# Driverless carrier for 30 t racks

**Who and why**
- Heavy-machinery works move finished assemblies on steel racks. Cranes are the bottleneck.
- They need a flat battery vehicle (AGV) that drives under a rack, raises it, carries it and sets it down.

**Load**
- 30 t on four pads, each 100 x 100 mm and 7.5 t, anywhere on the main deck; at least 1.2 m apart lengthwise and 0.8 m crosswise
- Load centre within 100 mm of the middle either way, up to 1.2 m above the deck
- Cranes also set loads on the parked vehicle

**Racks**
- 4.4 m long, 2.1 m clear between legs
- Undersides 570 mm above the floor, some 620 mm
- Legs must rise 20 mm clear

**Movement**
- Lengthwise, sideways and turning on the spot, inside a 6.5 m circle
- 25 m/min lengthwise, fully laden; 12 m/min with the taller racks
- Full lift within 10 s
- Follows the site's magnetic floor strips, or a hand-held radio control

**Vehicle**
- At most 6 m long; 5 t empty
- 96 V battery, 1.5 hours of laden driving per charge

**Site**
- Dry, dusty halls with level concrete
- Height differences within a metre: 25 mm on routes, 5 mm under racks
- People walk nearby: ISO 3691-4 applies
- A dead vehicle must be lowered and towed away

**Business**
- 20 vehicles a year, to order
- Selling price below 200,000 dollars
- The maker is a plate fabrication and machining shop. It has no foundry tooling, and only one gantry mill that takes a whole vehicle frame.

## Design

## Thirty tonnes, 100 mm off centre

I place four supports 3,130 mm apart lengthwise and 860 mm crosswise. Own mass comes to about 5.7 t. With the load 100 mm off both ways, and one side's supports sharing equally, the worst corner carries 9.2 + 1.4 + 1.0 = 11.6 t, or 114 kN. That sizes everything below the deck.

A 300 x 150 mm polyurethane tyre carries 60 kN. One wheel per corner would be loaded to nearly twice that, so each corner gets two wheels at 57 kN each.

## Raise the whole body

A lifting table on a fixed frame needs two load-bearing structures. My beams are 200 mm deep; two layers would leave 150 mm for wheels under a 550 mm deck. So the frame is the table, and rises 100 mm from 550 mm.

Screw jacks would need 114 kN x 12.5 mm/s = 1.4 kW each at the load, nearly 5 kW at 30% efficiency, and four motors. One 7.5 kW pump feeding four cylinders does the job. A 100 mm ram has 7,854 mm² and works at 14.5 MPa in the worst corner, against a 16 MPa relief. With 3 mm of give in the disc springs above it, each ram rises 103 mm. At 24 L/min the full lift takes 3.24 L, or 8.1 s.

## Wheels that steer by pushing against each other

A steering motor on each corner would add four motors, reducers and drives. Instead, each module's wheels stand 650 mm apart, each with its own motor. Run against each other, they turn the module on its slewing ring. This saving serves the price.

Turning sizes the motors. Tyre scrub is about 0.7 x 114 kN x 150/4 mm = 3.0 kN m, and rolling adds 0.7. A 9.55 N m motor through 94.4:1 at 90% gives 810 N m at the wheel, so the pair gives 810/0.15 x 0.65 = 3.5 kN m rated and 7.0 peak. The worst corner uses peak torque for the few seconds of a turn. Straight travel needs only about 7 kN from all eight wheels, which give 43 kN.

The swivel range is ±135 degrees. Sideways travel needs 90, spinning on the spot 75.

## Getting the motor past the cylinder

The cylinder stands on the swivel axis between the wheels. Two cheeks, 124 to 169 mm from that axis, tie the gear cases together. A pinion meshing directly with the wheel gear would put the 130 mm motor only 129 mm out, through a cheek. An idler moves it to 243 mm, clear by 9 mm.

A bought 25:1 planetary reducer drives gears of 18, 38 and 68 teeth. The reducer gives 9.55 x 25 x 0.95 = 227 N m, within its 230 N m rating. The wheel turns on taper rollers on a fixed 42CrMo4 spindle. Its 76 mm shank, 135 mm inside the tyre's middle, sees 7.7 kN m and 179 MPa.

## Uneven floors and braking

On a rigid axle, a 25 mm dip would leave one tyre carrying all 114 kN. The wheel pair therefore rocks ±3 degrees, which takes up 34 mm. Full rocking is available from 25 mm of lift.

Four 50 mm rods guide each lift and keep side load off the ram. With the motor brakes on, two wheels pull about 20 kN at the floor. At full lift the upper carrier is 428 mm up, so each rod takes 2.1 kN m, or 177 MPa. The rods are hardened 42CrMo4 in greased bronze sleeves, with wipers against dust.

## A deck for a foot anywhere

Bare 14 mm plate over the 720 mm bays would fail: a pad near a free edge gives 73.6/4 x (720 - 50) = 12.3 kN m on about 410 mm of width, or over 900 MPa. I use 14 mm S355 with ribs and bearers, so that no clear span exceeds 160 mm. A 73.6 kN pad then gives 73.6/4 x (160 - 50) = 2.0 kN m on about 260 mm of width: 238 MPa against 355. The rib under it is worse off: bearing the pad alone, it would see 73.6/4 x (695 - 50) = 11.9 kN m and about 360 MPa. How much of that the plate passes to the neighbouring ribs has to be worked out before release.

The two side beams and the spine are 120 x 200 mm boxes of S235, with 10 mm webs and 20 mm flanges. The worst pad pattern puts about 78 kN m on one box, or 170 MPa against 225 for flanges of this thickness.

## Living with a narrow base

The 860 mm base fits between the rack legs but makes sideways stops delicate. Laden sideways travel is held to 0.1 m/s. Its whole energy could lift the load by v²/2g = 0.5 mm; tipping needs about 20 mm.

When a crane sets down one pad first, it may stand at the deck's edge. With the body down and modules straight, posts under each tray meet the gear cases and bring the body's support out from 430 to 635 mm from the middle, inside the outer tyres. The pad then overturns with 73.6 x (0.85 - 0.635) = 16 kN m, against 41 x 0.635 = 26 from the 4.2 t that rests on the lifts. Two pads landing first along one edge bring 32 kN m, and tip it. Two at one end of the deck do so too, with 2 x 73.6 x (2.23 - 1.565) = 98 kN m against 41 x 1.565 = 64.

## Oil and current through the swivel

Cable loops for 270 degrees of turn would hang among rods, springs and ram. A flat slip ring carries the leads instead, and oil comes down its bore through a rotary union. Below it, slack loops follow lift and rocking. Power cables run in the spine, most signal cables in the side beams. A burst valve in each ram shuts if a hose fails.

Four corner scanners, two end contact edges and eight stop buttons feed the safety relays. Eight magnetic guide sensors ride on the modules, so lifting does not change their height; two on the sides read station strips with the body down.

## Plate work for twenty vehicles

Castings would need patterns for short runs, so gear cases, carriers and cheeks are flame-cut S355, machined where they mate. Most frame plates are laser-cut; the 30 mm module seats are flame-cut. The frame is welded and stress-relieved, then the gantry mills all four slewing-ring lands in one setting. Skirts and cabinet walls are DC01 sheet, flat or folded. Motors, reducers, rings, bearings, tyres, battery and pump are bought.

## Assembly and service

The modules are built on the bench, then bolted under the slung frame. Valves and slip rings go in from above. Hydraulics, cabinets, bumpers and cables follow, then skirts and deck plates. For service, a load panel lifts off by two eye bolts, and the slip ring comes out through a 376 mm gap. The cabinet electronics lift out on one plate.

## Check against the brief

- **Payload and pads:** met by calculation at rest and at steady speed, with 57 of 60 kN per tyre and 14.5 of 16 MPa, but not yet shown for the deck's ribs. A normal stop at 0.8 m/s² would add about 7 kN to the worst tyre and take it past its rating. Normal stops must therefore be ramped at 0.3 m/s², for 57 + 7 x 0.3/0.8 = 59.6 kN. That leaves 0.4 kN, to be checked again once the vehicle is weighed with its props. An abrupt stop still takes the tyre briefly past its rating, to as much as 57 + 7 x 2.3/0.8 = 77 kN; to be tested, and the tyre's maker has to allow it, or a stronger tyre must go on. From full speed the ramp lasts 1.7 s and 0.44 m, and the safety relays' delay has to be 1.9 s. Should the ramp fail, the vehicle runs 0.95 m in that time and about 0.1 m more until the brakes have stopped it, so the scanners' fields must reach at least 1.1 m.
- **Load height:** an abrupt full-speed stop, 2.3 m/s², shifts the load's line by 0.41 m. With one side's rams linked, the vehicle stands on three points, and the line stays inside them by under 0.1 m. To be tested. The safety relays must therefore cut the current of the linked rams' valves first and that of the brakes 0.1 s later, so that all four corners hold when the brakes grip. For this the valves need a 24 V feed of their own; now they share the brakes'. This adds 0.1 x 0.5 = 0.05 m to the stop; whether 0.1 s is enough has to be measured. If the 24 V itself fails, both drop together, and the vehicle may stop on three points.
- **Crane loading:** missed. By calculation the vehicle does not tip under one pad, at rest with body down and modules straight; under two along one edge or at one end it does. A first pad at the deck's edge beside a module can put up to about 80 kN on one outer tyre, above its 60 kN rating; to be tested. Props must fold down from the side beams, nearer the ends than the modules, for the lifts to lower the body onto; their places and weight, and the beams' bending over this longer span, have to be worked out.
- **Racks:** missed with some low racks, else to be tested. Legs rise 25 mm with the deck at 595, or 30 mm for tall racks at 650, less the tyres' squash and the frame's sag, which is about 7 mm with pads near mid-length. Low racks with such pads rise 18 mm at most, so they have to travel higher, and so at 18 m/min. To give them back their 25, the scanners must sit lower by 2 mm plus the squash, and by as much as the sagging frame lifts its ends and tips their view up, which has to be measured. The beacon stands 50 mm above the deck, so under 570 mm racks the vehicle enters front first and backs out. The handset must be off the lid.
- **Size:** met, 5,350 mm long and 1,880 mm over the guard ears.
- **Turning circle and sideways travel:** met, 5.64 m. Laden sideways travel is only 6 m/min.
- **Speed:** missed with low racks whose pads stand near mid-length, 18 m/min against 25. Else met by calculation with the deck at up to 595 mm, 29.9 m/min. Any higher, as with tall racks, it is held to 18, because the scanners then look higher.
- **Lift time:** met by calculation, 8.1 s.
- **Strip and radio guidance:** both fitted; to be tested.
- **Battery:** 96 V met. 14.4 kWh, 80% used at about 5 kW, gives 2.3 hours; to be tested.
- **Floor:** met across a wheel pair, 34 mm when raised and 8.7 mm when lowered. With the body down, the rams stand on their barrels' floors and do not level the four modules against each other; to be tested. The guard ears then hang only 15 mm up.
- **Dust:** seals and wipers fitted; to be proved in service.
- **Empty mass:** missed, about 5.7 t against 5 t; to be weighed. The ribbed deck and eight geared wheels cost this. I see no cheap way to shed 0.7 t: can the buyer's site take it, and the props besides?
- **ISO 3691-4:** to be assessed. The long sides have scanners but no contact edge. The end edges give about 36 mm. With a scanner's field muted, at 0.1 m/s, the vehicle stops about 22 mm after the touch, the brakes' 0.1 s delay included; from full speed it runs about 0.15 m on, so there only the scanners protect people. Whether the ends need deeper edges is part of the assessment.
- **Recovery:** brake release from an outside 24 V supply, manual lowering, and threads for 17 kN towing eyes against about 7 kN of rolling drag. To be tested. The guard ears must be unscrewed before towing: they hang 15 mm up with the body down, and routes differ by 25.
- **Price:** not costed. Plate in place of castings, one pump and no steering motors serve it.

The model that follows has neither the props nor the lower scanners yet. It still ramps stops at 0.8 m/s², with a relay delay of 0.8 s, and cuts valves and brakes together. Until it has the props and the new way of stopping, the deck's ribs are shown to hold, and the rams' valves are measured to shut ahead of the brakes, I won't release it.

design.py (build123d, millimetres) builds the pieces and their assembly, and ends with product, the parts list, where each made piece names the folder of its shop programs. Its other words: bodies: what moves as one, the first standing still; joins: how the copies of a body hold; joints: a tree, each at 0 in the pose drawn; stops: copies that meet at the end of a range; couples: gears, screws, belts and cables; rolls: how it runs on the floor; cables: drawn only; order: each copy with the way it comes from, and how far; show: about six seconds of the product at work; along: threaded on before the wire is fixed; carries: the load of its use; yearly: how many are made in a year; spec: the ratings, loads, sizes and flows of such a product; drives: what moves each axis; tools: tool points with their payload; tolerances: datums, sizes and fits that matter, by piece. Part 1 of 5:

FILE: design.py
"""Heavy-load lifting AGV, 30 t: a welded deck frame on four twin-wheel differential modules, each with its own lift cylinder."""

from math import acos, asin, cos, degrees, hypot, pi, radians, sin, tan

from build123d import *


BOTH = (1, -1)


def mirrored(points):
    """The points and their images across X."""
    return [*points, *((x, -y) for x, y in reversed(points) if y)]


def mirrored_x(points):
    return [(s * x, y) for s in BOTH for x, y in points]


def corners(x, y):
    return [(x, y), (-x, y), (-x, -y), (x, -y)]


def polar(radius, angle):
    return radius * cos(radians(angle)), radius * sin(radians(angle))


def bolt_circle(diameter, count, first=0):
    return [polar(diameter / 2, first + 360 * k / count) for k in range(count)]


# ---------------------------------------------------------------- Shop standards
PITCH = {3: 0.5, 4: 0.7, 5: 0.8, 6: 1, 8: 1.25, 10: 1.5, 12: 1.75, 16: 2, 20: 2.5, 24: 3}  # ISO 261 coarse
TAP_DRILL = {3: 2.5, 4: 3.3, 5: 4.2, 6: 5, 8: 6.8, 10: 8.5, 12: 10.2, 16: 14, 20: 17.5, 24: 21}
CLEAR = {3: 3.4, 4: 4.5, 5: 5.5, 6: 6.6, 8: 9, 10: 11, 12: 13.5, 16: 17.5, 20: 22}  # ISO 273 medium
COUNTERBORE = {8: 15, 10: 18, 12: 20, 16: 26}
CAP_HEAD = {3: 5.5, 4: 7, 5: 8.5, 6: 10, 8: 13, 10: 16, 12: 18, 16: 24, 20: 30}  # ISO 4762
HEX_KEY = {3: 2.5, 4: 3, 5: 4, 6: 5, 8: 6, 10: 8, 12: 10, 16: 14, 20: 17}
COUNTERSINK = 2.24  # ISO 10642 head, in diameters
LEAD = 1  # lead-in chamfer
EDGE_BREAK = 0.3  # on cut edges that a hand meets
PRESS, PIN_PRESS, SLIP = 0.08, 0.04, 0.04  # on the shaft's diameter: turned seats, ground pins, pilots
RUN = 0.18  # in bronze bores, which close by 0.07 as they are pressed in
EDGE_TAP = 14  # depth of blind M6 threads
TOOLING_D = 9  # holes that hold a plate on the mill's table
FOOT_T, HEAVY_FOOT_T = 6, 8  # of bought units
CLINCH = {5: (6.4, 8.7, 2), 6: (8.7, 11, 4)}  # self-clinching nuts: hole, body, height
LARGE_WASHER = (8.4, 24, 2)  # ISO 7093 M8
BUSH_ROOM = 8  # a cabinet's holes clear the grommets in the frame by this
BUTTON_HOLE = 22.5  # IEC 60947-5-1, 22 mm devices
NIPPLE, NIPPLE_TAP, GREASE_WAY, GREASE_GROOVE = 6, 10, 4, 1  # DIN 71412 A M6; a way's width and a groove's depth

# ---------------------------------------------------------------- Body
LENGTH, WIDTH, HEIGHT = 5230, 1800, 550
END, SIDE = LENGTH / 2, WIDTH / 2  # the far side and the rear end are like the near side and the front
BEAM_W, BEAM_H = 120, 200
WEB_T, FLANGE_T, CAP_T = 10, 20, 25
TOW_THREAD, TOW_PLUG_L = 24, 16  # each beam cap takes a DIN 580 eye bolt of 17 kN to tow by; a flush plug closes its thread
BEAM_Z, INNER, SPINE = HEIGHT - BEAM_H, SIDE - BEAM_W, BEAM_W / 2
BAY_W, BAY_Y = INNER - SPINE, (INNER + SPINE) / 2
END_BEAM_X, END_BEAM_W = 2120, 160
CABINET_X = END_BEAM_X + END_BEAM_W
VENT_D, VENTS = 12, mirrored([(-45, 600)])  # in the end beams' flanges
PANEL_SPLIT, SEAM = 1000, 2
DECK_T = 14
LEDGE_Z = HEIGHT - DECK_T
HEM_Z = 65  # lower edge of the skirts
NICHE = 167  # half the width of the mid-side gap
MODULE_X = 1565
MODULE_Y = 430
BULKHEAD_T, FLOOR_T, APRON_T, DIAPHRAGM_T = 8, 8, 8, 12
SKIRT_T = 2
APRON_Y = SIDE - SKIRT_T - APRON_T
BULKHEAD_WINDOW, BULKHEAD_WINDOW_Z, SPINE_WINDOW_Z = 60, 440, 280  # round, and for one hose each: the deck bears on the edge above them
BULKHEAD_WINDOWS = [*mirrored_x([(MODULE_Y, BULKHEAD_WINDOW_Z)]), (0, SPINE_WINDOW_Z)]
FLOOR_L, FLOOR_X = PANEL_SPLIT - NICHE - 1.5 * BULKHEAD_T, (PANEL_SPLIT + NICHE + BULKHEAD_T / 2) / 2
FLOOR_Z = HEM_Z + FLOOR_T
DRAIN_D, DRAINS = 20, corners(370, 850)
APRON_WINDOW, APRON_WINDOW_AT = (700, 200), (590, 210)  # fuses and valves are reached through it while a load covers the deck
SEAT_L, SEAT_T, SEAT_Z, SEAT_BORE, SEAT_CORNER = 700, 30, 470, 310, 210
LAND_D, LAND_DEPTH = 520, 3  # the slewing ring's face at SEAT_Z, milled after welding
SEAT_LOW = SEAT_Z - LAND_DEPTH
SEAT_TOP = SEAT_LOW + SEAT_T
SLING_THREAD, SLING_POINTS = 24, mirrored([(285, 135)])  # for DIN 580 eye bolts, under the load panels
DIAPHRAGM_X = (SEAT_L + DIAPHRAGM_T) / 2

# Under the deck: no plate spans more than 160, and a rack's foot of 7.5 t on 100 x 100 may stand anywhere, at 240 MPa in S355
WHEEL_BAY = END_BEAM_X - PANEL_SPLIT - BULKHEAD_T / 2
WHEEL_BAY_X = END_BEAM_X - WHEEL_BAY / 2
PANEL_LEDGE, PANEL_LEDGE_SCREWS = (WHEEL_BAY, 30, 12), (-500, 0, 500)
PANEL_LEDGE_Y = (SPINE + PANEL_LEDGE[1] / 2, INNER - PANEL_LEDGE[1] / 2)
CROSS_LEDGE = (22, BAY_W - 2 * (PANEL_LEDGE[1] + SEAM), PANEL_LEDGE[2])
CROSS_LEDGE_X = [*(PANEL_SPLIT + s * (BULKHEAD_T + CROSS_LEDGE[0]) / 2 for s in BOTH), END_BEAM_X - CROSS_LEDGE[0] / 2]
BEARER_T, BEARER_H, BEARER_Y, SHORT_BEARER_Y = 20, LEDGE_Z - SEAT_TOP, 250, 76  # from the module's axis
HATCH, HATCH_ROOM = 376, 5  # between the short bearers, slip ring and valves come out upward; the load panel's own ribs bridge the gap
COVER_BAR, COVER_BAR_END = (BAY_W, 125, 20), 55
RIB, RIB_END, RIB_X = (BAY_W - 2 * SEAM, 78, 15), 35, [335 + 165 * k for k in range(4)]
BELLY, BELLY_END = 360, 28  # bars and ribs are level in the middle and at each end
LEDGE, LEDGE_SCREWS = 25, [255 + 325 * k for k in range(3)]  # the square section on which a bay cover lies
RIB_NOTCH, LUG = 30, (100, 50, 60)  # a rib's end stands in a notch of the ledge, over a lug: its top, its bottom, its depth
EYE_THREAD, EYE_PLUG_L, EYES = 10, 12, [(-250, 0), (250, 0)]  # for the eye bolts that lift a deck plate; flush plugs close them

# Cable ways; a draw cord is laid through each beam before it is welded shut
MOTOR_DUCT, MOTOR_DUCT_Z = (104, 60), 484  # through end beam and cabinet wall
TRUNK_DUCT, TRUNK_Z, TRUNK_X, BAY_TRUNK_Z = 70, 470, 600, 450  # into and out of the spine
SIGNAL_DUCT, SIGNAL_Z, SIGNAL_X = 40, 452, 2400  # into and out of the side beams
SIGNAL_HOLES = (-SIGNAL_X, -TRUNK_X, 0, TRUNK_X, SIGNAL_X)

# Skirts
COVER_HALF, COVER_TOP_HALF, KNEE_Z = 420, 295, 155  # the wheel cover about its module
SKIRT_SPLIT = 1012
SKIRT_ROWS, SKIRT_EDGE, APRON_LAP = (135, 235, 325), 17, 36
WINDOW = [(53, 155), (255, 155), (185, 272), (53, 272)]
PANE_T, PANE_LAP, COVER_LIP, LIP_RELIEF = 5, 12, 25, 8
SLOT_X, SLOT_Z, SLOT_H, RECESS_D = 2045, 105, 110, 105  # the scanner's field of view
RAIL_W, RAIL_H, RAIL_T, RAIL_CAP_T, RAIL_Z = 80, 40, 6, 3, 60
RAIL_X, RAIL_TOP = END - RAIL_W / 2, RAIL_Z + RAIL_H
LIP_END = END - RAIL_W - SEAM
RECESS_L = LIP_END - SLOT_X + SEAM
RECESS_ANGLE = 11


def seam_x(z):
    """Half the wheel cover's length at height z."""
    return COVER_HALF - (COVER_HALF - COVER_TOP_HALF) * max(z - KNEE_Z, 0) / (BEAM_Z - KNEE_Z)


def seam(sign, shift):
    """The wheel cover's inner (-1) or outer (1) edge from bottom to top, shifted away from the module."""
    return [(MODULE_X + sign * (seam_x(z) + shift), z) for z in (HEM_Z, KNEE_Z, BEAM_Z)]


def seam_screws(sign, shift):
    return [(MODULE_X + sign * (seam_x(z) + shift), z) for z in SKIRT_ROWS]


MIDDLE_SKIRT_SCREWS = [(x, z) for x in (NICHE + SKIRT_EDGE, SKIRT_SPLIT - SKIRT_EDGE) for z in SKIRT_ROWS]
NARROW_SKIRT_SCREWS = [(SKIRT_SPLIT + SKIRT_EDGE, z) for z in SKIRT_ROWS] + seam_screws(-1, SKIRT_EDGE)
CORNER_SKIRT_SCREWS = seam_screws(1, SKIRT_EDGE)
MIDDLE_APRON_TAPS = MIDDLE_SKIRT_SCREWS + NARROW_SKIRT_SCREWS + seam_screws(-1, -SKIRT_EDGE)
APRON_END = END - 70
CORNER_SKIRT_SCREWS += [(APRON_END - SKIRT_EDGE, SKIRT_ROWS[2])]
END_APRON_TAPS = CORNER_SKIRT_SCREWS + seam_screws(1, -SKIRT_EDGE)

# Control plates and mid-side fittings
PLATE, PLATE_X, PLATE_Z = (280, 120, 2), 2371, 452
PLATE_SCREWS = corners(133, 53)
PLATE_STOP_X, SOUNDER_X, SOUNDER_D = -80, 25, 46
SOUND_ROW, SOUND_PITCH, SOUND_HOLE = 37.5, 19, 10
SOUNDER_SCREWS = [(SOUNDER_X - 42.5, 0), (SOUNDER_X + 42.5, 0)]
BOX_SCREWS = [(x, s * SOUND_ROW) for x in (PLATE_STOP_X, 123) for s in BOTH]
BUTTON_BOX, BUTTON_BOX_X = (240, 88, 55), 9
SOCKET_D, SOCKET_BODY, SOCKET_T, SOCKET_DEPTH, SOCKET_Z = 100, 72, 3, 27, 465
SOCKET_CUP, SOCKET_THREAD = (66, 36, 14), 18
SOCKET_SCREWS = bolt_circle(86, 3, 90)
BEACON_X, BEACON_THREAD = -2565, 20
HANGER_W, HANGER_T, HANGER_Y, HANGER_FOOT, HANGER_Z = 170, 6, 880, 75, 35
HANGER_BEND = 1.5 * HANGER_T
HANGER_SCREWS = [(x, SIDE - SPINE - 10) for x in (-55, 55)]
HANGER_SLOTS = (190, 14, 45)  # length, width, half their distance
GUIDE_SENSOR, GUIDE_SCREWS, GUIDE_Z = (170, 30, 30), (-70, 70), 50  # those on the hangers read station strips while the body is down
EAR_T, EAR_X, EAR_OUT, EAR_FOOT, EAR_Z, EAR_H = 5, 52, 60, 30, 15, 55
EAR_SCREWS, EAR_CORNER, EAR_EYE = [(EAR_X - 19, z) for z in (44, 60)], 18, 16

# Cabinets
CABINET_T, FACE_T, LID_T, LID_LIP = 3, 2, 4, 37
FACE_X = 2570
CABINET_TOP = HEIGHT - LID_T
SHIM, SHIM_SLOT, SIDE_HOLE = (50, 50, 10), 9, 11  # packs are made up to each frame; the gap also clears the fillet welds in its corners
TUB_L, TUB_Y = FACE_X - CABINET_X - 2 * CABINET_T, INNER - SHIM[2]
FRONT_Y, LID_CORNER = INNER - 3, 10  # front plate and lid reach over the gap
OPENING, OPENING_Y, FACE_Z = (680, 335), 380, 302
FACE = (730, 385)
FACE_SCREWS = corners(353, 180)
PULL = (24, 90)
PULLS = [(525, 380), (90, 308)]
FACE_STOP = (630, 387)
FACE_BUTTONS = [(-650 + 60 * k, 250) for k in range(4)]
FACE_SWITCH, FACE_ALARM = (-410, 250), (140, 228)
CABINET_BOLTS = [(y, 452) for y in (-690, -150, 150, 690)]
CABINET_SIDE_BOLT = (2510, 490)
LID_BAR, LID_SCREWS = (2 * (TUB_Y - CABINET_T) - SEAM, 20, 8), (-720, 0, 720)
LID_BAR_X = (CABINET_X + CABINET_T + LID_BAR[1] / 2, FACE_X - CABINET_T - LID_BAR[1] / 2)
STRUT_T, STRUT_Y, STRUT_ARM, STRUT_HEEL, STRUT_TAP = 20, (-720, 0, 720), 36, 90, 28  # they carry the bumper; a jack goes under the heel
RAIL_MIDDLE, RAIL_KEY_HOLE = RAIL_Z + RAIL_H / 2, 18
SCANNER_Y, SCANNER_D, SCANNER_BASE, SCANNER_H, SCANNER_SCREWS = 858, 72, 26, 80, (-22, 22)
SCANNER_TURN, KEY_HOLE = 60, 10  # its plug looks toward the cabinet; its screws go in through the rail
SCANNER_DUCT, FLOOR_DUCT, SMALL_DUCT = (2536, 126), (2480, 200), 16
EDGE_W, EDGE_H, EDGE_Z = 60, 42, 78
EDGE_RAIL, EDGE_DUCT, EDGE_SCREWS = (26, 8), 10, [336 * k - 840 for k in range(6)]
STRAP, STRAP_Y, STRAP_X, STRAP_SCREWS = (70, 44, 2), 103, 2630, (-11, 11)
GUARD, GUARD_X, DOCK_SENSOR, DOCK_X, DOCK_SCREWS = (82, 110, 3), 2624, (28, 84, 18), 2599, (-32, 32)
DOCK_DUCT_Z = 113
ANTENNA, ANTENNA_AT = (60, 15), (2390, 200)  # under the front cabinet
REMOTE, REMOTE_AT, REMOTE_CAP = (76, 250, 50), (2456, -18), 62

# Inside the cabinets
PANEL, PANEL_Z = (1300, 310, 8), 275
PANEL_X = CABINET_X + CABINET_T + PANEL[2]
PANEL_SCREWS = [(y, z) for y in (-630, 630) for z in (140, 320)]
DRIVE, DRIVE_APART, DRIVE_Z = (120, 190, 90), 160, 270
DRIVE_Y = sorted(s * MODULE_Y + k * DRIVE_APART / 2 for s in BOTH for k in BOTH)
DRIVE_SCREWS = [(-67, -80), (67, 80)]
DIN_L, DIN_Z, DIN_SCREWS = 500, 370, (-230, 0, 230)
CONTROLLER, SAFETY_RELAY, RECEIVER, CONVERTER = (150, 100, 75), (45, 100, 110), (70, 90, 60), (110, 125, 115)
CONTROLLER_Y, SAFETY_RELAY_Y, RECEIVER_Y, CONVERTER_Y = -145, -40, 60, 160  # the rear cabinet has the insulation monitor in the receiver's place
RELEASE, RELEASE_Y = (36, 90, 70), 4
BOARD, BOARD_AT, SPACER_H = (160, 100, 1.6), (-150, 210), 10
BOARD_HOLES = [*corners(74, 44), (0, 44), (0, -44)]
BOARD_RELEASE_AT = (0, -33)  # the socket for the release relays
BOARD_SOCKET_Y, BOARD_SUPPLY_X, BOARD_INPUT_X, BOARD_OUTPUTS = 41, 55, -35, (-57, -37, -17, 17, 37, 57)  # four brakes, two lift valves
BUSBAR, BUSBAR_AT, BUSBAR_SCREWS = (160, 70, 50), (110, 210), (-90, 90)

# In the middle bays, each at (x, y) with the places of its screws
BATTERY, BATTERY_AT, BATTERY_SCREWS = (700, 620, 300), (FLOOR_X, -BAY_Y), corners(368, 240)
FUSE, FUSE_AT, PUMP_FUSE_AT, CHARGE_FUSE_AT = (50, 120, 45), (300, 400), (800, 260), (420, 350)
CONTROL_FUSE, CONTROL_FUSE_AT = (30, 70, 30), (420, 620)
CONTACTOR, CONTACTOR_AT, CHARGE_CONTACTOR_AT = (66, 66, 72), [(540, 260), (660, 260)], (420, 150)
RESISTOR, RESISTOR_AT = (30, 70, 26), (660, 460)
PUMP_DRIVE_AT = (-850, -300)
TANK, TANK_AT, TANK_SCREWS = (420, 280, 240), (-590, 590), corners(226, 110)
PUMP_AT, PUMP_SCREWS, MOUNT = (-680, 260), corners(80, 100), (40, 25)
MANIFOLD, MANIFOLD_AT, MANIFOLD_SCREWS = (260, 100, 100), (-480, -450), corners(145, 35)

# The isolator and the charging inlet look out of the mid-side gaps, one on each side
ISOLATOR, ISOLATOR_Y, ISOLATOR_Z, ISOLATOR_KNOB, ISOLATOR_KNOB_Z = (70, 90, 80), 820, 220, 50, 45
GLANDS, GLAND_Z, GLAND_L, BULKHEAD_DUCT_Y = (-17, 17), 60, 15, 680


def feet(at, size):
    """The two screws of a small unit, one beyond each end."""
    return [(at[0], at[1] + s * (size[1] / 2 + 10)) for s in BOTH]


def moved(points, by):
    return [(x + by[0], y + by[1]) for x, y in points]


SWITCHGEAR = [*((at, FUSE) for at in (FUSE_AT, PUMP_FUSE_AT, CHARGE_FUSE_AT)), (CONTROL_FUSE_AT, CONTROL_FUSE), (RESISTOR_AT, RESISTOR),
              *((at, CONTACTOR) for at in (*CONTACTOR_AT, CHARGE_CONTACTOR_AT))]
ISOLATOR_TAPS = [p for s in BOTH for p in feet((s * ISOLATOR_Y, ISOLATOR_Z), ISOLATOR)]
POWER_FLOOR_TAPS = {8: moved(BATTERY_SCREWS, BATTERY_AT),
                    5: [p for at, size in SWITCHGEAR for p in feet(at, size)]}
PUMP_FLOOR_TAPS = {8: moved(TANK_SCREWS, TANK_AT) + moved(MANIFOLD_SCREWS, MANIFOLD_AT) + moved(PUMP_SCREWS, PUMP_AT), 5: moved(DRIVE_SCREWS, PUMP_DRIVE_AT)}
PANEL_TAPS = {5: [p for y in DRIVE_Y for p in moved(DRIVE_SCREWS, (y, DRIVE_Z))] + [(y, DIN_Z) for y in DIN_SCREWS] + [(BUSBAR_AT[0] + y, BUSBAR_AT[1]) for y in BUSBAR_SCREWS],
              3: moved(BOARD_HOLES, BOARD_AT)}

# ---------------------------------------------------------------- Wheel module: x along its travel, y along its axle, z from the floor
SWIVEL, STROKE, ROCK = 135, 100, 3

# Swivel
RING_ID, RING_RACE, RING_H, RING_T = 342, 414, 56, 44.5
RING_MODULE, RING_TEETH, ANGLE_TEETH = 5, 99, 17  # the catalogue ring of the 414 series
OUTER_CIRCLE, INNER_CIRCLE, RING_BOLT = 455, 368, 12
OUTER_BOLTS, INNER_BOLTS = bolt_circle(OUTER_CIRCLE, 20, 9), bolt_circle(INNER_CIRCLE, 24, 7.5)
OUTER_DOWELS, INNER_DOWELS = bolt_circle(OUTER_CIRCLE, 2, 90), bolt_circle(INNER_CIRCLE, 2, 90)  # they hold the angle pinion's centre distance
TRAY_D, TRAY_T = 480, 29
TRAY_TOP = SEAT_Z - RING_H
TRAY_Z = TRAY_TOP - TRAY_T
ENCODER_X, TRAY_EAR = RING_MODULE * (RING_TEETH + ANGLE_TEETH) / 2, 100
ENCODER_D, ENCODER_H, ENCODER_PILOT, ENCODER_SHAFT, ENCODER_SEAT, ENCODER_POCKET = 58, 50, 36, 10, 8, 60  # 58 mm clamping flange
ENCODER_SCREWS = moved(bolt_circle(48, 3), (ENCODER_X, 0))
ANGLE_HUB, ANGLE_FACE, ANGLE_Z = (30, 14), 16, TRAY_TOP + 4
POST_D, POST_H = 50, 80
POSTS = mirrored([polar(ENCODER_X, SWIVEL + degrees(asin((TRAY_EAR + POST_D) / 2 / ENCODER_X)))])
TARGETS, TARGET_HEAD, SWITCH_GAP = [OUTER_BOLTS[2], OUTER_BOLTS[7]], 7.5, 2
SWITCHES, SWITCH_THREAD = [TARGETS[0], (0, -OUTER_CIRCLE / 2)], 12  # centre, limit
SWITCH_Z = SEAT_Z - RING_T - TARGET_HEAD - SWITCH_GAP
CABLE_WAYS, CABLE_WAY = [(143, 0), (-143, 0)], (90, 50)
HUB_BOX, HUB_BOX_Y, HUB_BOX_SCREWS, HUB_BOX_TAP = (100, 30, 24), -148, (-57, 57), 10
HUB_BOX_WAYS = [16 * k - 40 for k in range(6)]

# The slip ring takes every lead across the swivel, and the oil comes down its bore; heights from the tray
SLIP_BORE, SLIP_TUBE, SLIP_FOOT, SLIP_FOOT_H, SLIP_D, SLIP_H = 84, 124, 150, 32, 290, 78
SLIP_SCREWS, SLIP_TAP = bolt_circle(104, 4, 45), 16
SLIP_BOX, SLIP_BOX_X = (60, 104, 40), 102
SLIP_PIN, SLIP_PIN_Y = (10, 14), 130
TORQUE_ARM, TORQUE_ARM_Y, TORQUE_ARM_SCREWS = (56, 84, 4), 156, [(-16, 186), (16, 186)]

# Lift
ROD_D, NECK_D, ROD_SOCKET, ROD_TAP, ROD_PRESS = 50, 45, 20, 30, 0.06
ROD_RELIEF = 0.5  # a rod's end bears in the tray's socket, and its shoulder stands this far clear
RODS = corners(80, 85)
SPRING_OD, SPRING_ID, SPRING_T, SPRING_NEST, SPRING_PACKS, SPRING_H = 125, 64, 7.5, 2, 3, 54  # DIN 2093 A125, 54.3 high when free
UPPER, UPPER_CORNER, UPPER_BORE, UPPER_SCREWS = (250, 260, 57), 45, 130, corners(92, 30)
UPPER_Z = TRAY_Z - UPPER[2]
CARRIER, CARRIER_Z, CARRIER_TOOLING = (240, 250, 90), 165, corners(100, 42)
CARRIER_TOP = CARRIER_Z + CARRIER[2]
ROD_Z = CARRIER_Z - STROKE
WASHER_D, WASHER_T = 70, 16
SLEEVE_OD, SLEEVE_HEAD, SLEEVE_HEAD_H, SLEEVE_NIPPLE_Z = 60, 70, 60, 35
SLEEVE_LOW, SLEEVE_WIPER = 1 - CARRIER[2], (56, 4)
RAM_D, RAM_NECK, RAM_WAY, RAM_Z, RAM_NUT_H = 100, 63.5, 66, 110, 17
OIL_GROOVE_W, OIL_GROOVE_DEPTH = 10, 1.5  # across the ram's foot: oil passes its rim while it stands on the barrel's floor
SPRING_Z, RAM_TOP = TRAY_Z - SPRING_H, TRAY_TOP + RAM_NUT_H
PORT_D, PORT_PITCH, PORT_DRILL, PORT_DEPTH = 16.66, 1.337, 15.25, 30  # G3/8, ISO 228
VALVE_HEX, VALVE_H, VALVE_THREAD_L, UNION_D, UNION_H, UNION_Z = 50, 49, 12, 40, 22, 518
BURST_SUNK, BURST_DISC = 16, 13  # the hose-burst valve lies in the port, under the lift valve
BARREL_OD, BARREL_BORE, BARREL_HEAD, BARREL_HEAD_H, BARREL_FLOOR = 124, 100.5, 160, 65, 25
BARREL_TOP = CARRIER_TOP + BARREL_HEAD_H
BARREL_SCREWS = bolt_circle(142, 4, 45)
WIPER, ROD_SEAL, WEAR_RING = (108, 6), (115, 13), (103, 15)  # groove diameter and width, ISO 6195, 5597 and 10766
WIPER_LAND, ROD_SEAL_H = 104, 12
WIPER_Z, ROD_SEAL_Z, WEAR_RING_Z = 311, 290, (265, 220)
STROKE_Y, STROKE_THREAD, STROKE_WAY, STROKE_BODY, STROKE_HEAD, STROKE_ROD = 103, 18, 20, 130, 22, 143

# Rocker
PIVOT_Z, TRUNNION_D, TRUNNION_DEPTH = 205, 50, 48
BUSH_OD, BUSH_FLANGE, BUSH_FLANGE_T = 60, 76, 3.8
CHEEK_X, CHEEK_T, CHEEK_H, CHEEK_ARCH, CHEEK_TOOLING = 124, 45, 230, (200, 60), corners(110, 40)
CHEEK_BOLT, DOWEL_UP, DOWEL_D, DOWEL_L, CHEEK_TAP = 92, 50, 12, 32, 38
DOWEL_DEPTH = DOWEL_L / 2 + 1
DOWEL_SLOT = (DOWEL_D + 2, DOWEL_D + SLIP)  # in tray and seat, along the line of a ring's two dowels: it takes up the scatter of their distance
WING_W, WING_Y, WING_T, SPINDLE_FLAT = 150, 152, 31, 66  # at full rock a flat on the spindle's flange meets a wing of the lower carrier
ROCKER_POST_D, ROCKER_POST_TAP, ROCKER_POSTS = 36, 24, [(70, 205), (-70, -205)]
ROCKER_POST_GAP = 3  # with the body down, a post stands this far over each gear case
ROCK_LIFT = 25  # from this lift on, the rockers have their whole range
CLIP_Y, CLIP_REACH, CLIP_T, CLIP_Z, CLIP_BORE = 80, 16, 2, 7, 10  # of the sensors' leads, on top of the cheek

# A bridge on each cheek keeps its sensors at their height while the body rises; x from the cheek's face
BRIDGE, BRIDGE_Z, BRIDGE_LEG, BRIDGE_SCREWS = (240, 180, 5), 65, 65, [(-70, 47), (70, 47)]
BRIDGE_BEND = 1.5 * BRIDGE[2]
BRIDGE_GUIDE_X, BRIDGE_READER_X = 222, 141
READER, READER_SCREWS = (80, 80, 30), (-30, 30)

# Wheel drive: the gear case has x toward its motor, y down and z along the axle
WHEEL_D, WHEEL_W, CORE_D, CORE_WEB, TYRE_PRESS = 300, 150, 240, 15, 0.4
BAND_D = CORE_D + 14
CORE_MOUTH, CORE_MOUTH_DEPTH, CORE_SEAT_DEPTH = 214, 45, 70
AXLE_Z = WHEEL_D / 2
GEAR_MODULE, PINION_TEETH, IDLER_TEETH, GEAR_TEETH, BACKLASH, REDUCTION = 3, 18, 38, 68, 0.15, 25
RATIO = REDUCTION * GEAR_TEETH / PINION_TEETH
IDLER_X = GEAR_MODULE * (GEAR_TEETH + IDLER_TEETH) / 2
MOTOR_X = IDLER_X + GEAR_MODULE * (IDLER_TEETH + PINION_TEETH) / 2
CASE_Y, CASE_WALL, CASE_POCKET, CASE_COVER_T = 158, 32, 42, 15
CASE_T = CASE_WALL + CASE_POCKET
CASE_H, CASE_CORNER = 240, 15
CASE_OUTLINE = mirrored([(330, 60), (175, CASE_H / 2), (-170, CASE_H / 2)])
GEAR_ROOM, IDLER_ROOM = 218, 128
CASE_BOLTS = corners(CHEEK_X + CHEEK_T / 2, CHEEK_BOLT)
CASE_DOWELS = [(s * (CHEEK_X + CHEEK_T / 2), -DOWEL_UP) for s in BOTH]
CASE_COVER_SCREWS = mirrored([(318, 0), (MOTOR_X, 78), (75, 104), (-75, 104), (-140, 0)])
GEAR_FACE, GEAR_BORE, GEAR_RECESS, GEAR_TOOLING = 36, 96, 3, bolt_circle(168, 3, 30)
GEAR_Y = CASE_Y + CASE_WALL + (CASE_POCKET - GEAR_FACE) / 2
PINION_FACE = GEAR_FACE + 2
NEEDLE_ID, NEEDLE_OD, NEEDLE_W = 30, 40, 30  # NK 30/30
IDLER_BOSS, IDLER_BORE, IDLER_L = 56, NEEDLE_OD - 0.04, CASE_POCKET - 0.4
PIN_END_D, PIN_FOOT, PIN_TIP, PIN_MIDDLE = 24, 26, 11, CASE_POCKET - 0.2
HUB_D, HUB_WAIST, HUB_TAP = 150, 88, 24
WHEEL_PLAY = 0.14  # the tyre closes the core's bore by 0.04, and the cups swell the hub by 0.015
HUB_CIRCLE = 126
HUB_SCREWS, HUB_PINS, JACKING_HOLES = bolt_circle(HUB_CIRCLE, 6), bolt_circle(HUB_CIRCLE, 2, 90), bolt_circle(HUB_CIRCLE, 2, 30)
SPRING_PIN = (12, 24)  # ISO 8752; two at each end of the hub carry the torque with the screws
SEAL_OD, SEAL_PRESS = 180, 0.3  # DIN 3760 150 x 180 x 15
BEARING_ID, BEARING_OD, BEARING_W, CUP_W = 65, 100, 27, 21  # ISO 355 33013
CUP_BORE = BEARING_OD - 0.07
WHEEL_Y = CASE_Y + CASE_T + CASE_COVER_T + 3
HUB_Y, HUB_END = GEAR_Y + GEAR_FACE - GEAR_RECESS, WHEEL_Y + WHEEL_W - CORE_WEB
BEARING_Y = (262, 370)  # the cones' back faces
SPINDLE_FLANGE, SPINDLE_FLANGE_T, SPINDLE_PILOT, SPINDLE_SHANK = 150, 22, 80, 76
SPINDLE_SCREWS = bolt_circle(116, 8, 22.5)
NUT_THREAD, NUT_OD, NUT_H, SPINDLE_NOSE = 60, 80, 11, 13.5  # DIN 981 KM12, M60 x 2
TAB_WASHER, TAB_W, TAB_R = (86, 1.5), 8, 27.5  # DIN 5406 MB12
TAB_GROOVE, TAB_GROOVE_R, TAB_GROOVE_L, TAB_GROOVE_CORNER = TAB_W + 1, TAB_R - 0.5, 18, 3
REDUCER_D, REDUCER_L, REDUCER_PILOT, REDUCER_RECESS, REDUCER_SHAFT = 115, 149, 80, 5, 25
REDUCER_SCREWS = bolt_circle(100, 4, 45)
SPLINE_MODULE, SPLINE_TEETH, SPLINE_L, SPLINE_PLAY = 1.25, 18, 25, 0.15  # DIN 5480 25 x 1.25 x 18, with play on each flank
SHAFT_SPLINE, PINION_SPLINE = (22, 24.75), (22.5, 25.4)  # least and greatest diameter
PINION_SEAT, PINION_END, REDUCER_SHAFT_L, PINION_HOLLOW = 6, 85.5, 55, 27  # the pinion lies between the reducer shaft's collar and the case cover
SHAFT_END = PINION_SEAT + REDUCER_SHAFT_L
JOURNAL_D, JOURNAL_OD, JOURNAL_W, JOURNAL_PRESS = 45, 52, 12, 0.04  # HK 4512, one on each side of the pinion's teeth
JOURNAL_SEAT = JOURNAL_OD - JOURNAL_PRESS  # bored to H7, this is the 52 N7 that holds and sizes a drawn cup
COVER_DOWELS, COVER_DOWEL_D, COVER_DOWEL_L = [(300, 52), (-135, 45)], 8, 16  # reamed through the cover into its case, with plugs lining up their bores
COVER_DOWEL_DEPTH = COVER_DOWEL_L / 2 + 1
PLUGS, PLUG_THREAD, PLUG_PITCH = mirrored([(200, 48)]), 12, 1.5  # filler and drain
MOTOR_FLANGE, MOTOR_FLANGE_T, MOTOR_PILOT, MOTOR_SHAFT, MOTOR_L = 130, 14, 110, 22, 250
MOTOR_SCREWS = bolt_circle(145, 4, 45)
MOTOR_Y = CASE_Y - REDUCER_L
MOTOR_PLUGS = (150, 205)  # power with brake, encoder: behind the flange
POWER_PLUG, POWER_PLUG_Z = (46, 70), 95  # M40, angled toward the flange
MOTOR_TORQUE, MOTOR_RPM, EFFICIENCY = 9.55, 3000, 0.9


# ---------------------------------------------------------------- Features that many pieces share
UP = (Align.CENTER, Align.CENTER, Align.MIN)


def outline(points, radius=0):
    with BuildSketch(mode=Mode.PRIVATE) as sketch:
        with BuildLine():
            Polyline(*points, close=True)
        make_face()
        if radius:
            fillet(sketch.vertices(), radius)
    return sketch.sketch if sketch.sketch.face().normal_at().Z > 0 else Sketch([-sketch.sketch.face()])


def span(x0, x1, y0, y1, radius=0):
    return outline([(x0, y0), (x1, y0), (x1, y1), (x0, y1)], radius)


def oblong(size, at=(0, 0), radius=0):
    return span(at[0] - size[0] / 2, at[0] + size[0] / 2, at[1] - size[1] / 2, at[1] + size[1] / 2, radius)


def half_section(points):
    """The half section of a round piece from (diameter, z) points."""
    return Plane.XZ * outline([(d / 2, z) for d, z in points])


def stepped(start, *steps, lead=LEAD, inside=False):
    """(diameter, z) points of a shaft or bore of (diameter, end) steps, with a lead-in on each edge that stands out."""
    way, points = -1 if inside else 1, []
    for k, (d, end) in enumerate(steps):
        before, after = steps[k - 1][0] if k else None, steps[k + 1][0] if k + 1 < len(steps) else None
        edge = [lead > 0 and (other is None or way * (d - other) > 2.5 * lead) for other in (before, after)]
        points += [(d - 2 * way * lead, start), (d, start + lead)] if edge[0] else [(d, start)]
        points += [(d, end - lead), (d - 2 * way * lead, end)] if edge[1] else [(d, end)]
        start = end
    return points


def turn(outside, bore=None):
    """Revolves an outside and a bore, both given with rising z."""
    inside = bore or [(0, outside[0][1]), (0, outside[-1][1])]
    revolve(half_section(outside + inside[::-1]), Axis.Z)


def pegs(points, diameter, z0, z1, mode=Mode.ADD):
    for x, y in points:
        add(Solid.make_cylinder(diameter / 2, z1 - z0, Plane((x, y, z0))), mode=mode)


def holes(points, diameter, z0, z1):
    add([Solid.make_cylinder(diameter / 2, z1 - z0, Plane((x, y, z0))) for x, y in points], mode=Mode.SUBTRACT)


def sink(plane, points, profile):
    """Holes of a (diameter, depth) profile that go into the face on that plane."""
    with BuildPart(mode=Mode.PRIVATE) as tool:
        revolve(half_section([(0, 0), *((d, -depth) for d, depth in profile), (0, -profile[-1][1])]), Axis.Z)
    add([plane * Pos(x, y) * tool.solid() for x, y in points], mode=Mode.SUBTRACT)


def drill_depth(size, depth):
    return depth + 3 * PITCH[size]


def tapped(plane, points, size, depth):
    sink(plane, points, [(size, 0), (size, depth), (TAP_DRILL[size], depth), (TAP_DRILL[size], drill_depth(size, depth))])


def counterbored(plane, points, size, through):
    sink(plane, points, [(COUNTERBORE[size], 0), (COUNTERBORE[size], size + 1), (CLEAR[size], size + 1), (CLEAR[size], through)])


def countersunk(plane, points, size, through):
    head = COUNTERSINK * size
    sink(plane, points, [(head, 0), (CLEAR[size], (head - CLEAR[size]) / 2), (CLEAR[size], through)])


def seat(plane, points, diameter, depth):
    """A bore with a lead-in."""
    sink(plane, points, [(diameter + 2 * LEAD, 0), (diameter, LEAD), (diameter, depth)])


def drilled(plane, points, diameter, depth):
    sink(plane, points, [(diameter, 0), (diameter, depth), (1, depth + 0.3 * (diameter - 1))])


def reamed(plane, points, diameter, depth):
    sink(plane, points, [(diameter, 0), (diameter, depth), (diameter - 0.3, depth), (diameter - 0.3, depth + 1)])


def top(z):
    return Plane.XY.offset(z)


def under(z):
    """The plane of a face that looks down, on which y runs backward."""
    return Plane((0, 0, z), x_dir=(1, 0, 0), z_dir=(0, 0, -1))


def cut_out(sketch, z0, z1):
    extrude(Pos(0, 0, z0) * sketch, z1 - z0, dir=(0, 0, 1), mode=Mode.SUBTRACT)


def block(sketch, z0, z1):
    extrude(Pos(0, 0, z0) * sketch, z1 - z0, dir=(0, 0, 1))


def gear_outline(module, teeth):
    """Involute teeth of 20 degrees, the first on +x."""
    pitch, pressure = module * teeth / 2, radians(20)
    base, tip, root = pitch * cos(pressure), pitch + module, pitch - 1.25 * module
    involute = lambda a: tan(a) - a
    half = lambda r: degrees((pi * module / 2 - BACKLASH) / (2 * pitch) + involute(pressure) - involute(acos(min(base / r, 1))))
    foot = max(base, root)
    radii, edges = (foot, foot + 0.45 * (tip - foot), tip), []
    hobbed = [(root + up * module, degrees(aside * module / (root + up * module))) for up, aside in ((0.45, 0.6), (0.1, 0.41), (0, 0.2))]  # the root of a small pinion
    for k in range(teeth):
        at, gap = 360 * k / teeth, 180 / teeth
        curve = [(r, gap - a) for r, a in hobbed] if foot > hobbed[0][0] else [(root, half(foot))]
        for s in BOTH:
            edges.append(Edge.make_three_point_arc(*(polar(r, at + s * half(r)) for r in radii)))
            if foot > root:
                edges.append(Edge.make_line(polar(foot, at + s * half(foot)), polar(curve[0][0], at + s * curve[0][1])))
            if curve[1:]:
                edges.append(Edge.make_three_point_arc(*(polar(r, at + s * a) for r, a in curve)))
        edges.append(Edge.make_three_point_arc(*(polar(tip, at + s * half(tip)) for s in (-1, 0, 1))))
        edges.append(Edge.make_three_point_arc(*(polar(root, at + a) for a in (curve[-1][1], gap, 2 * gap - curve[-1][1]))))
    return Face(Wire(edges))


def spline_points(diameters, play=0):
    """The outline of the spline's teeth; its flanks of 30 degrees are straight."""
    pitch, flank = SPLINE_MODULE * SPLINE_TEETH / 2, tan(radians(30))
    shift = (REDUCER_SHAFT - 1.1 * SPLINE_MODULE) / 2 - pitch
    half = lambda r: degrees((pi * SPLINE_MODULE / 4 + play + (shift + pitch - r) * flank) / pitch)
    root, tip = (d / 2 for d in diameters)
    return [polar(r, 360 * k / SPLINE_TEETH + s * half(r)) for k in range(SPLINE_TEETH) for r, s in ((root, -1), (tip, -1), (tip, 1), (root, 1))]


def folded(points, thickness, radius=None):
    """The section of a folded sheet from the corners of its outer face, which turns left; the usual bend radius is one thickness."""
    radius = radius or thickness
    ways = [(Vector(b) - Vector(a)).normalized() for a, b in zip(points, points[1:])]
    normals = [Vector(-w.Y, w.X) * thickness for w in ways]
    inner = [Vector(p) + n for p, n in zip(points, [normals[0], *(a + b for a, b in zip(normals, normals[1:])), normals[-1]])]
    with BuildSketch(mode=Mode.PRIVATE) as sketch:
        with BuildLine():
            FilletPolyline(*points, radius=radius + thickness)
            FilletPolyline(*inner, radius=radius)
            Line(points[0], inner[0])
            Line(points[-1], inner[-1])
        make_face()
    return sketch.sketch


def break_edges(piece, lower=True, upper=True):
    """Breaks the cut edges of a flat piece on the faces that a hand meets."""
    levels = piece.edges().group_by(Axis.Z)
    chamfer([*(levels[0] if lower else []), *(levels[-1] if upper else [])], EDGE_BREAK)


def deburred(blank, thickness):
    """A folded blank with the edges of its outline and openings broken on both faces."""
    with BuildPart() as piece:
        add(blank)
        broad = [face for face in piece.faces() if 2 * face.area > thickness * face.outer_wire().length]
        rims = [edge for face in broad for edge in face.edges()]
        chamfer([edge for edge in rims if rims.count(edge) == 1 and not edge.is_closed], EDGE_BREAK)
    return piece.part


def plate(size):
    with BuildPart() as piece:
        Box(*size, align=UP)
    return piece.part


# ---------------------------------------------------------------- Frame: welded plate; upright plates have y from the floor
PLATE_TAPS = [(s * (PLATE_X + x), PLATE_Z + y) for s in BOTH for x, y in PLATE_SCREWS]
SOCKET_TAPS = moved(SOCKET_SCREWS, (0, SOCKET_Z))
SIDE_BOLT_TAPS = [(s * CABINET_SIDE_BOLT[0], CABINET_SIDE_BOLT[1]) for s in BOTH]
SIDE_FLANGE = (LENGTH - 2 * CAP_T, BEAM_W - 2 * WEB_T, FLANGE_T)
HANGER_TAPS = [(x, y - SIDE + SPINE) for x, y in HANGER_SCREWS]


def make_outer_web():
    with BuildPart() as piece:
        block(span(-END, END, BEAM_Z, HEIGHT), 0, WEB_T)
        break_edges(piece, lower=False)
        for s in BOTH:
            cut_out(oblong((BUTTON_BOX[0] + 4, BUTTON_BOX[1] + 4), (s * (PLATE_X + BUTTON_BOX_X), PLATE_Z), 8), 0, WEB_T)
        holes([(0, SOCKET_Z)], SOCKET_BODY + 1, 0, WEB_T)
        holes(PLATE_TAPS, 5, 0, WEB_T)
        holes(SOCKET_TAPS, 4, 0, WEB_T)
    return piece.part


def make_inner_web():
    with BuildPart() as piece:
        block(span(-END, END, BEAM_Z, HEIGHT), 0, WEB_T)
        break_edges(piece, upper=False)
        holes([(x, SIGNAL_Z) for x in SIGNAL_HOLES], SIGNAL_DUCT, 0, WEB_T)
        holes(SIDE_BOLT_TAPS, 8, 0, WEB_T)
    return piece.part


def make_top_flange():
    return plate(SIDE_FLANGE)


def make_beacon_flange():
    with BuildPart() as piece:
        Box(*SIDE_FLANGE, align=UP)
        holes([(BEACON_X, 0)], BEACON_THREAD, 0, FLANGE_T)
    return piece.part


def make_bottom_flange():
    with BuildPart() as piece:
        Box(*SIDE_FLANGE, align=UP)
        holes(HANGER_TAPS, 8, 0, FLANGE_T)
    return piece.part


def make_beam_cap():
    with BuildPart() as piece:
        Box(SIDE_FLANGE[1], BEAM_H, CAP_T, align=UP)
        holes([(0, 0)], TOW_THREAD, 0, CAP_T)
    return piece.part


def make_spine_web():
    with BuildPart() as piece:
        block(span(-END_BEAM_X, END_BEAM_X, BEAM_Z, HEIGHT), 0, WEB_T)
        break_edges(piece, lower=False)
        holes([(s * TRUNK_X, BAY_TRUNK_Z) for s in BOTH], TRUNK_DUCT, 0, WEB_T)
    return piece.part


def make_spine_flange():
    return plate((2 * END_BEAM_X, BEAM_W - 2 * WEB_T, FLANGE_T))


def motor_duct(room=0):
    return oblong([size + room for size in MOTOR_DUCT], radius=15 + room / 2)


def cable_ducts(thickness, room=0):
    for s in BOTH:
        cut_out(Pos(s * MODULE_Y, MOTOR_DUCT_Z) * motor_duct(room), 0, thickness)
    holes([(0, TRUNK_Z)], TRUNK_DUCT + room, 0, thickness)


def make_end_web():
    with BuildPart() as piece:
        block(span(-INNER, INNER, BEAM_Z, HEIGHT), 0, WEB_T)
        break_edges(piece)
        cable_ducts(WEB_T)
    return piece.part


def make_cabinet_web():
    with BuildPart() as piece:
        add(make_end_web())
        holes(CABINET_BOLTS, 8, 0, WEB_T)
    return piece.part


def make_end_flange():
    with BuildPart() as piece:
        Box(END_BEAM_W - 2 * WEB_T, 2 * INNER, FLANGE_T, align=UP)
        holes(VENTS, VENT_D, 0, FLANGE_T)
    return piece.part


def make_diaphragm():
    with BuildPart() as piece:
        block(span(-BAY_W / 2, BAY_W / 2, BEAM_Z, SEAT_TOP), 0, DIAPHRAGM_T)
    return piece.part


def seat_outline():
    with BuildSketch(mode=Mode.PRIVATE) as sketch:
        add(oblong((SEAT_L, BAY_W), (0, BAY_Y - MODULE_Y)))
        chamfer(sketch.vertices(), SEAT_CORNER)
    return sketch.sketch


def make_module_seat():
    with BuildPart() as piece:
        block(seat_outline(), 0, SEAT_T)
        holes([(0, 0)], SEAT_BORE, 0, SEAT_T)
        holes([(0, 0)], LAND_D, 0, LAND_DEPTH)
        holes(OUTER_BOLTS, CLEAR[RING_BOLT], 0, SEAT_T)
        drilled(under(LAND_DEPTH), [(x, -y) for x, y in OUTER_DOWELS[:1]], DOWEL_D, DOWEL_DEPTH)
        with BuildSketch(top(LAND_DEPTH)), Locations(OUTER_DOWELS[1]):
            SlotOverall(*DOWEL_SLOT, rotation=90)
        extrude(amount=DOWEL_DEPTH, mode=Mode.SUBTRACT)
        holes(POSTS, CLEAR[20], 0, SEAT_T)
        holes(SLING_POINTS, SLING_THREAD, 0, SEAT_T)
        tapped(top(SEAT_T), TORQUE_ARM_SCREWS, 6, EDGE_TAP)
    return piece.part


def bearer(start):
    """x from the wheel bay's middle. Its edge y = 0 lies on the module's seat; at bulkhead and end beam it is notched for the cross ledge."""
    with BuildPart() as piece:
        block(span(start, WHEEL_BAY / 2, 0, BEARER_H), 0, BEARER_T)
        for s in BOTH:
            cut_out(oblong((2 * CROSS_LEDGE[0], 2 * CROSS_LEDGE[2]), (s * WHEEL_BAY / 2, BEARER_H)), 0, BEARER_T)
    return piece.part


def make_deck_bearer():
    return bearer(-WHEEL_BAY / 2)


def make_short_bearer():
    return bearer(HATCH / 2)


def fish_belly(size, end):
    """A beam whose top edge lies on y = 0."""
    length, height, thick = size
    half = [(length / 2, 0), (length / 2, -end), (length / 2 - BELLY_END, -end), (BELLY / 2, -height)]
    with BuildPart() as piece:
        block(outline(half + [(-x, y) for x, y in reversed(half)]), 0, thick)
    return piece.part


def make_cover_bar():
    return fish_belly(COVER_BAR, COVER_BAR_END)


def make_bumper_strut():
    """It hangs under the end beam, and reaches under the cabinet to the bumper rail."""
    front, tip, low, high = CABINET_X - SEAM, END - RAIL_W, RAIL_MIDDLE - STRUT_ARM / 2, RAIL_MIDDLE + STRUT_ARM / 2
    with BuildPart() as piece:
        block(outline([(END_BEAM_X, BEAM_Z), (front - STRUT_HEEL, low), (tip, low), (tip, high), (front, high), (front, BEAM_Z)]), 0, STRUT_T)
        tapped(Plane((tip, RAIL_MIDDLE, STRUT_T / 2), z_dir=(1, 0, 0)), [(0, 0)], 10, STRUT_TAP)
    return piece.part

def make_bulkhead():
    """Its top corners are coped for the ledges."""
    half = [(APRON_Y, HEM_Z), (APRON_Y, BEAM_Z), (INNER, BEAM_Z), (INNER, LEDGE_Z), (SPINE, LEDGE_Z), (SPINE, BEAM_Z)]
    with BuildPart() as piece:
        block(outline(half + [(-y, z) for y, z in reversed(half)]), 0, BULKHEAD_T)
        holes(BULKHEAD_WINDOWS, BULKHEAD_WINDOW, 0, BULKHEAD_T)
        for s in BOTH:
            for y in (SPINE, INNER):
                cut_out(oblong((2 * LEDGE, 2 * LEDGE), (s * y, LEDGE_Z)), 0, BULKHEAD_T)
        break_edges(piece)
    return piece.part


def make_reader_bulkhead():
    with BuildPart() as piece:
        add(make_bulkhead())
        holes(ISOLATOR_TAPS, 5, 0, BULKHEAD_T)
        holes([(s * BULKHEAD_DUCT_Y, ISOLATOR_Z) for s in BOTH], TRUNK_DUCT, 0, BULKHEAD_T)
    return piece.part


def floor(x, taps):
    with BuildPart() as piece:
        Box(FLOOR_L, 2 * APRON_Y, FLOOR_T, align=UP)
        holes(DRAINS, DRAIN_D, 0, FLOOR_T)
        for size, points in taps.items():
            holes(moved(points, (-x, 0)), size, 0, FLOOR_T)
    return piece.part


def make_power_floor():
    return floor(FLOOR_X, POWER_FLOOR_TAPS)


def make_pump_floor():
    return floor(-FLOOR_X, PUMP_FLOOR_TAPS)


def make_middle_apron():
    with BuildPart() as piece:
        block(outline([(NICHE, BEAM_Z), (NICHE, HEM_Z), *seam(-1, -APRON_LAP)]), 0, APRON_T)
        cut_out(oblong(APRON_WINDOW, APRON_WINDOW_AT, 30), 0, APRON_T)
        break_edges(piece)
        holes(MIDDLE_APRON_TAPS, 6, 0, APRON_T)
    return piece.part


def make_end_apron():
    low, high, x = SLOT_Z - 7, SLOT_Z + SLOT_H + 7, SLOT_X - 7
    with BuildPart() as piece:
        block(outline([*seam(1, -APRON_LAP), (APRON_END, BEAM_Z), (APRON_END, high), (x, high), (x, low), (LIP_END, low), (LIP_END, HEM_Z)]), 0, APRON_T)
        break_edges(piece)
        holes(END_APRON_TAPS, 6, 0, APRON_T)
    return piece.part


def make_ledge():
    """It stands against a beam's web, from the cover bar through the bulkheads."""
    wide, narrow, deep = LUG
    with BuildPart() as piece:
        block(span(COVER_BAR[2] / 2, PANEL_SPLIT + BULKHEAD_T / 2, LEDGE_Z - LEDGE, LEDGE_Z), 0, LEDGE)
        for x in RIB_X:
            block(outline(moved([(-wide / 2, -LEDGE), (-narrow / 2, -deep), (narrow / 2, -deep), (wide / 2, -LEDGE)], (x, LEDGE_Z))), 0, LEDGE)
            cut_out(oblong((RIB_NOTCH, 2 * RIB_END), (x, LEDGE_Z), 4), 0, LEDGE)
        tapped(Plane((0, LEDGE_Z, LEDGE / 2), x_dir=(1, 0, 0), z_dir=(0, 1, 0)), [(x, 0) for x in LEDGE_SCREWS], 6, EDGE_TAP)
    return piece.part


def make_panel_ledge():
    with BuildPart() as piece:
        Box(*PANEL_LEDGE, align=UP)
        holes([(x, 0) for x in PANEL_LEDGE_SCREWS], 6, 0, PANEL_LEDGE[2])
    return piece.part


def make_cross_ledge():
    return plate(CROSS_LEDGE)


# ---------------------------------------------------------------- Deck and skirts
LOAD_PANEL_X = (PANEL_SPLIT + END_BEAM_X) / 2
LOAD_PANEL_SCREWS = [(WHEEL_BAY_X + x - LOAD_PANEL_X, s * (BAY_W - PANEL_LEDGE[1]) / 2) for s in BOTH for x in PANEL_LEDGE_SCREWS]
BAY_COVER_SCREWS = [(x - PANEL_SPLIT / 2, s * (BAY_W - LEDGE) / 2) for s in BOTH for x in LEDGE_SCREWS]


def deck_plate(length, screws):
    with BuildPart() as piece:
        block(oblong((length - SEAM, BAY_W - 2 * SEAM), radius=3), 0, DECK_T)
        break_edges(piece, lower=False)
        countersunk(top(DECK_T), screws, 6, DECK_T)
        holes(EYES, EYE_THREAD, 0, DECK_T)
    return piece.part


def make_load_panel():
    return deck_plate(END_BEAM_X - PANEL_SPLIT, LOAD_PANEL_SCREWS)


def make_bay_cover():
    return deck_plate(PANEL_SPLIT, BAY_COVER_SCREWS)


def make_cover_rib():
    """It is welded under a bay cover, and its ends stand on the ledges."""
    return fish_belly(RIB, RIB_END)


def make_panel_rib():
    """It is welded under a load panel, and its ends stand on the module's seat."""
    return plate((HATCH - 2 * HATCH_ROOM, BEARER_H, BEARER_T))


def below_band(points):
    return [(x, min(z, BEAM_Z - 0.5)) for x, z in points]


def make_middle_skirt():
    with BuildPart() as piece:
        block(outline(below_band([(NICHE, HEM_Z), (SKIRT_SPLIT - SEAM / 2, HEM_Z), (SKIRT_SPLIT - SEAM / 2, BEAM_Z), (NICHE, BEAM_Z)]), 2), 0, SKIRT_T)
        break_edges(piece)
        holes(MIDDLE_SKIRT_SCREWS, CLEAR[6], 0, SKIRT_T)
    return piece.part


def make_narrow_skirt():
    with BuildPart() as piece:
        block(outline(below_band([(SKIRT_SPLIT + SEAM / 2, BEAM_Z), (SKIRT_SPLIT + SEAM / 2, HEM_Z), *seam(-1, SEAM)]), 2), 0, SKIRT_T)
        break_edges(piece)
        holes(NARROW_SKIRT_SCREWS, CLEAR[6], 0, SKIRT_T)
    return piece.part


def wheel_cover_blank():
    """Its outer face lies on z = 0; a lip along the bottom and one along the top fold toward +z and stiffen it."""
    centred = lambda points: moved(points, (-MODULE_X, 0))
    with BuildPart() as piece:
        block(outline(centred(below_band(seam(1, -SEAM) + seam(-1, -SEAM)[::-1])), 2), 0, SKIRT_T)
        for s in BOTH:
            cut_out(outline([(s * x, z) for x, z in WINDOW], 3), 0, SKIRT_T)
            holes(centred(seam_screws(s, -SKIRT_EDGE)), CLEAR[6], 0, SKIRT_T)
        for edge, way in ((HEM_Z, 1), (BEAM_Z - 0.5, -1)):
            half = round(seam_x(edge)) - APRON_LAP - 2 * SEAM
            cut_out(oblong((2 * (half + SKIRT_T), 2 * LIP_RELIEF), (0, edge)), 0, SKIRT_T)
            extrude(Plane.YZ * folded([(edge, COVER_LIP), (edge, 0), (edge + way * LIP_RELIEF, 0)][::way], SKIRT_T), half, both=True)
    return piece.part


def make_wheel_cover():
    return deburred(wheel_cover_blank(), SKIRT_T)


def make_window_pane():
    laps = [(-1, -1), (1.8, -1), (0.6, 1), (-1, 1)]
    with BuildPart() as piece:
        block(outline([(x + u * PANE_LAP, z + v * PANE_LAP) for (x, z), (u, v) in zip(WINDOW, laps)], 6), 0, PANE_T)
    return piece.part


def right_corner_skirt_blank():
    """Its outer face lies on z = 0, and its end folds toward +z round the corner."""
    slot_top = SLOT_Z + SLOT_H
    with BuildPart() as piece:
        block(outline(below_band([*seam(1, SEAM), (LIP_END, BEAM_Z), (LIP_END, slot_top), (SLOT_X, slot_top), (SLOT_X, SLOT_Z), (LIP_END, SLOT_Z),
                                  (LIP_END, HEM_Z)])), 0, SKIRT_T)
        extrude(Plane.XZ.offset(-slot_top) * folded([(LIP_END, 0), (END, 0), (END, BEAM_W - SEAM)], SKIRT_T), BEAM_Z - 0.5 - slot_top, dir=(0, 1, 0))
        holes(CORNER_SKIRT_SCREWS, CLEAR[6], 0, SKIRT_T)
    return piece.part


def make_right_corner_skirt():
    return deburred(right_corner_skirt_blank(), SKIRT_T)


def left_corner_skirt_blank():
    with BuildPart() as piece:
        add(mirror(right_corner_skirt_blank(), Plane.YZ, mode=Mode.PRIVATE))
    return piece.part


def make_left_corner_skirt():
    return deburred(left_corner_skirt_blank(), SKIRT_T)


def make_recess_shelf():
    return plate((RECESS_L, RECESS_D, SKIRT_T))


def make_recess_wall():
    return plate((RECESS_L, SLOT_H, SKIRT_T))


def make_control_plate():
    with BuildPart() as piece:
        block(oblong(PLATE, radius=6), 0, PLATE[2])
        holes(PLATE_SCREWS, CLEAR[5], 0, PLATE[2])
        holes(BOX_SCREWS + SOUNDER_SCREWS, CLEAR[4], 0, PLATE[2])
        holes([(PLATE_STOP_X, 0)], BUTTON_HOLE, 0, PLATE[2])
        holes([(SOUNDER_X, 0)], SOUNDER_D + 0.5, 0, PLATE[2])
        with Locations((SOUNDER_X, 0, PLATE[2])), GridLocations(SOUND_PITCH, 2 * SOUND_ROW, 6, 2):
            Hole(SOUND_HOLE / 2)
    return piece.part


def make_side_socket():
    """A cup in the side band that sinks the side range sensor out of harm's way."""
    mouth, bottom, depth = SOCKET_CUP
    with BuildPart() as piece:
        turn(stepped(-SOCKET_DEPTH, (SOCKET_BODY, 0), (SOCKET_D, SOCKET_T), lead=0.5),
             [(SOCKET_THREAD, -SOCKET_DEPTH), (SOCKET_THREAD, SOCKET_T - depth), (bottom, SOCKET_T - depth), (mouth, SOCKET_T)])
        holes(SOCKET_SCREWS, CLEAR[4], 0, SOCKET_T)
    return piece.part


HANGER_TAPPED = [(x, GUIDE_Z) for x in GUIDE_SCREWS] + [(-x, z) for x, z in EAR_SCREWS]
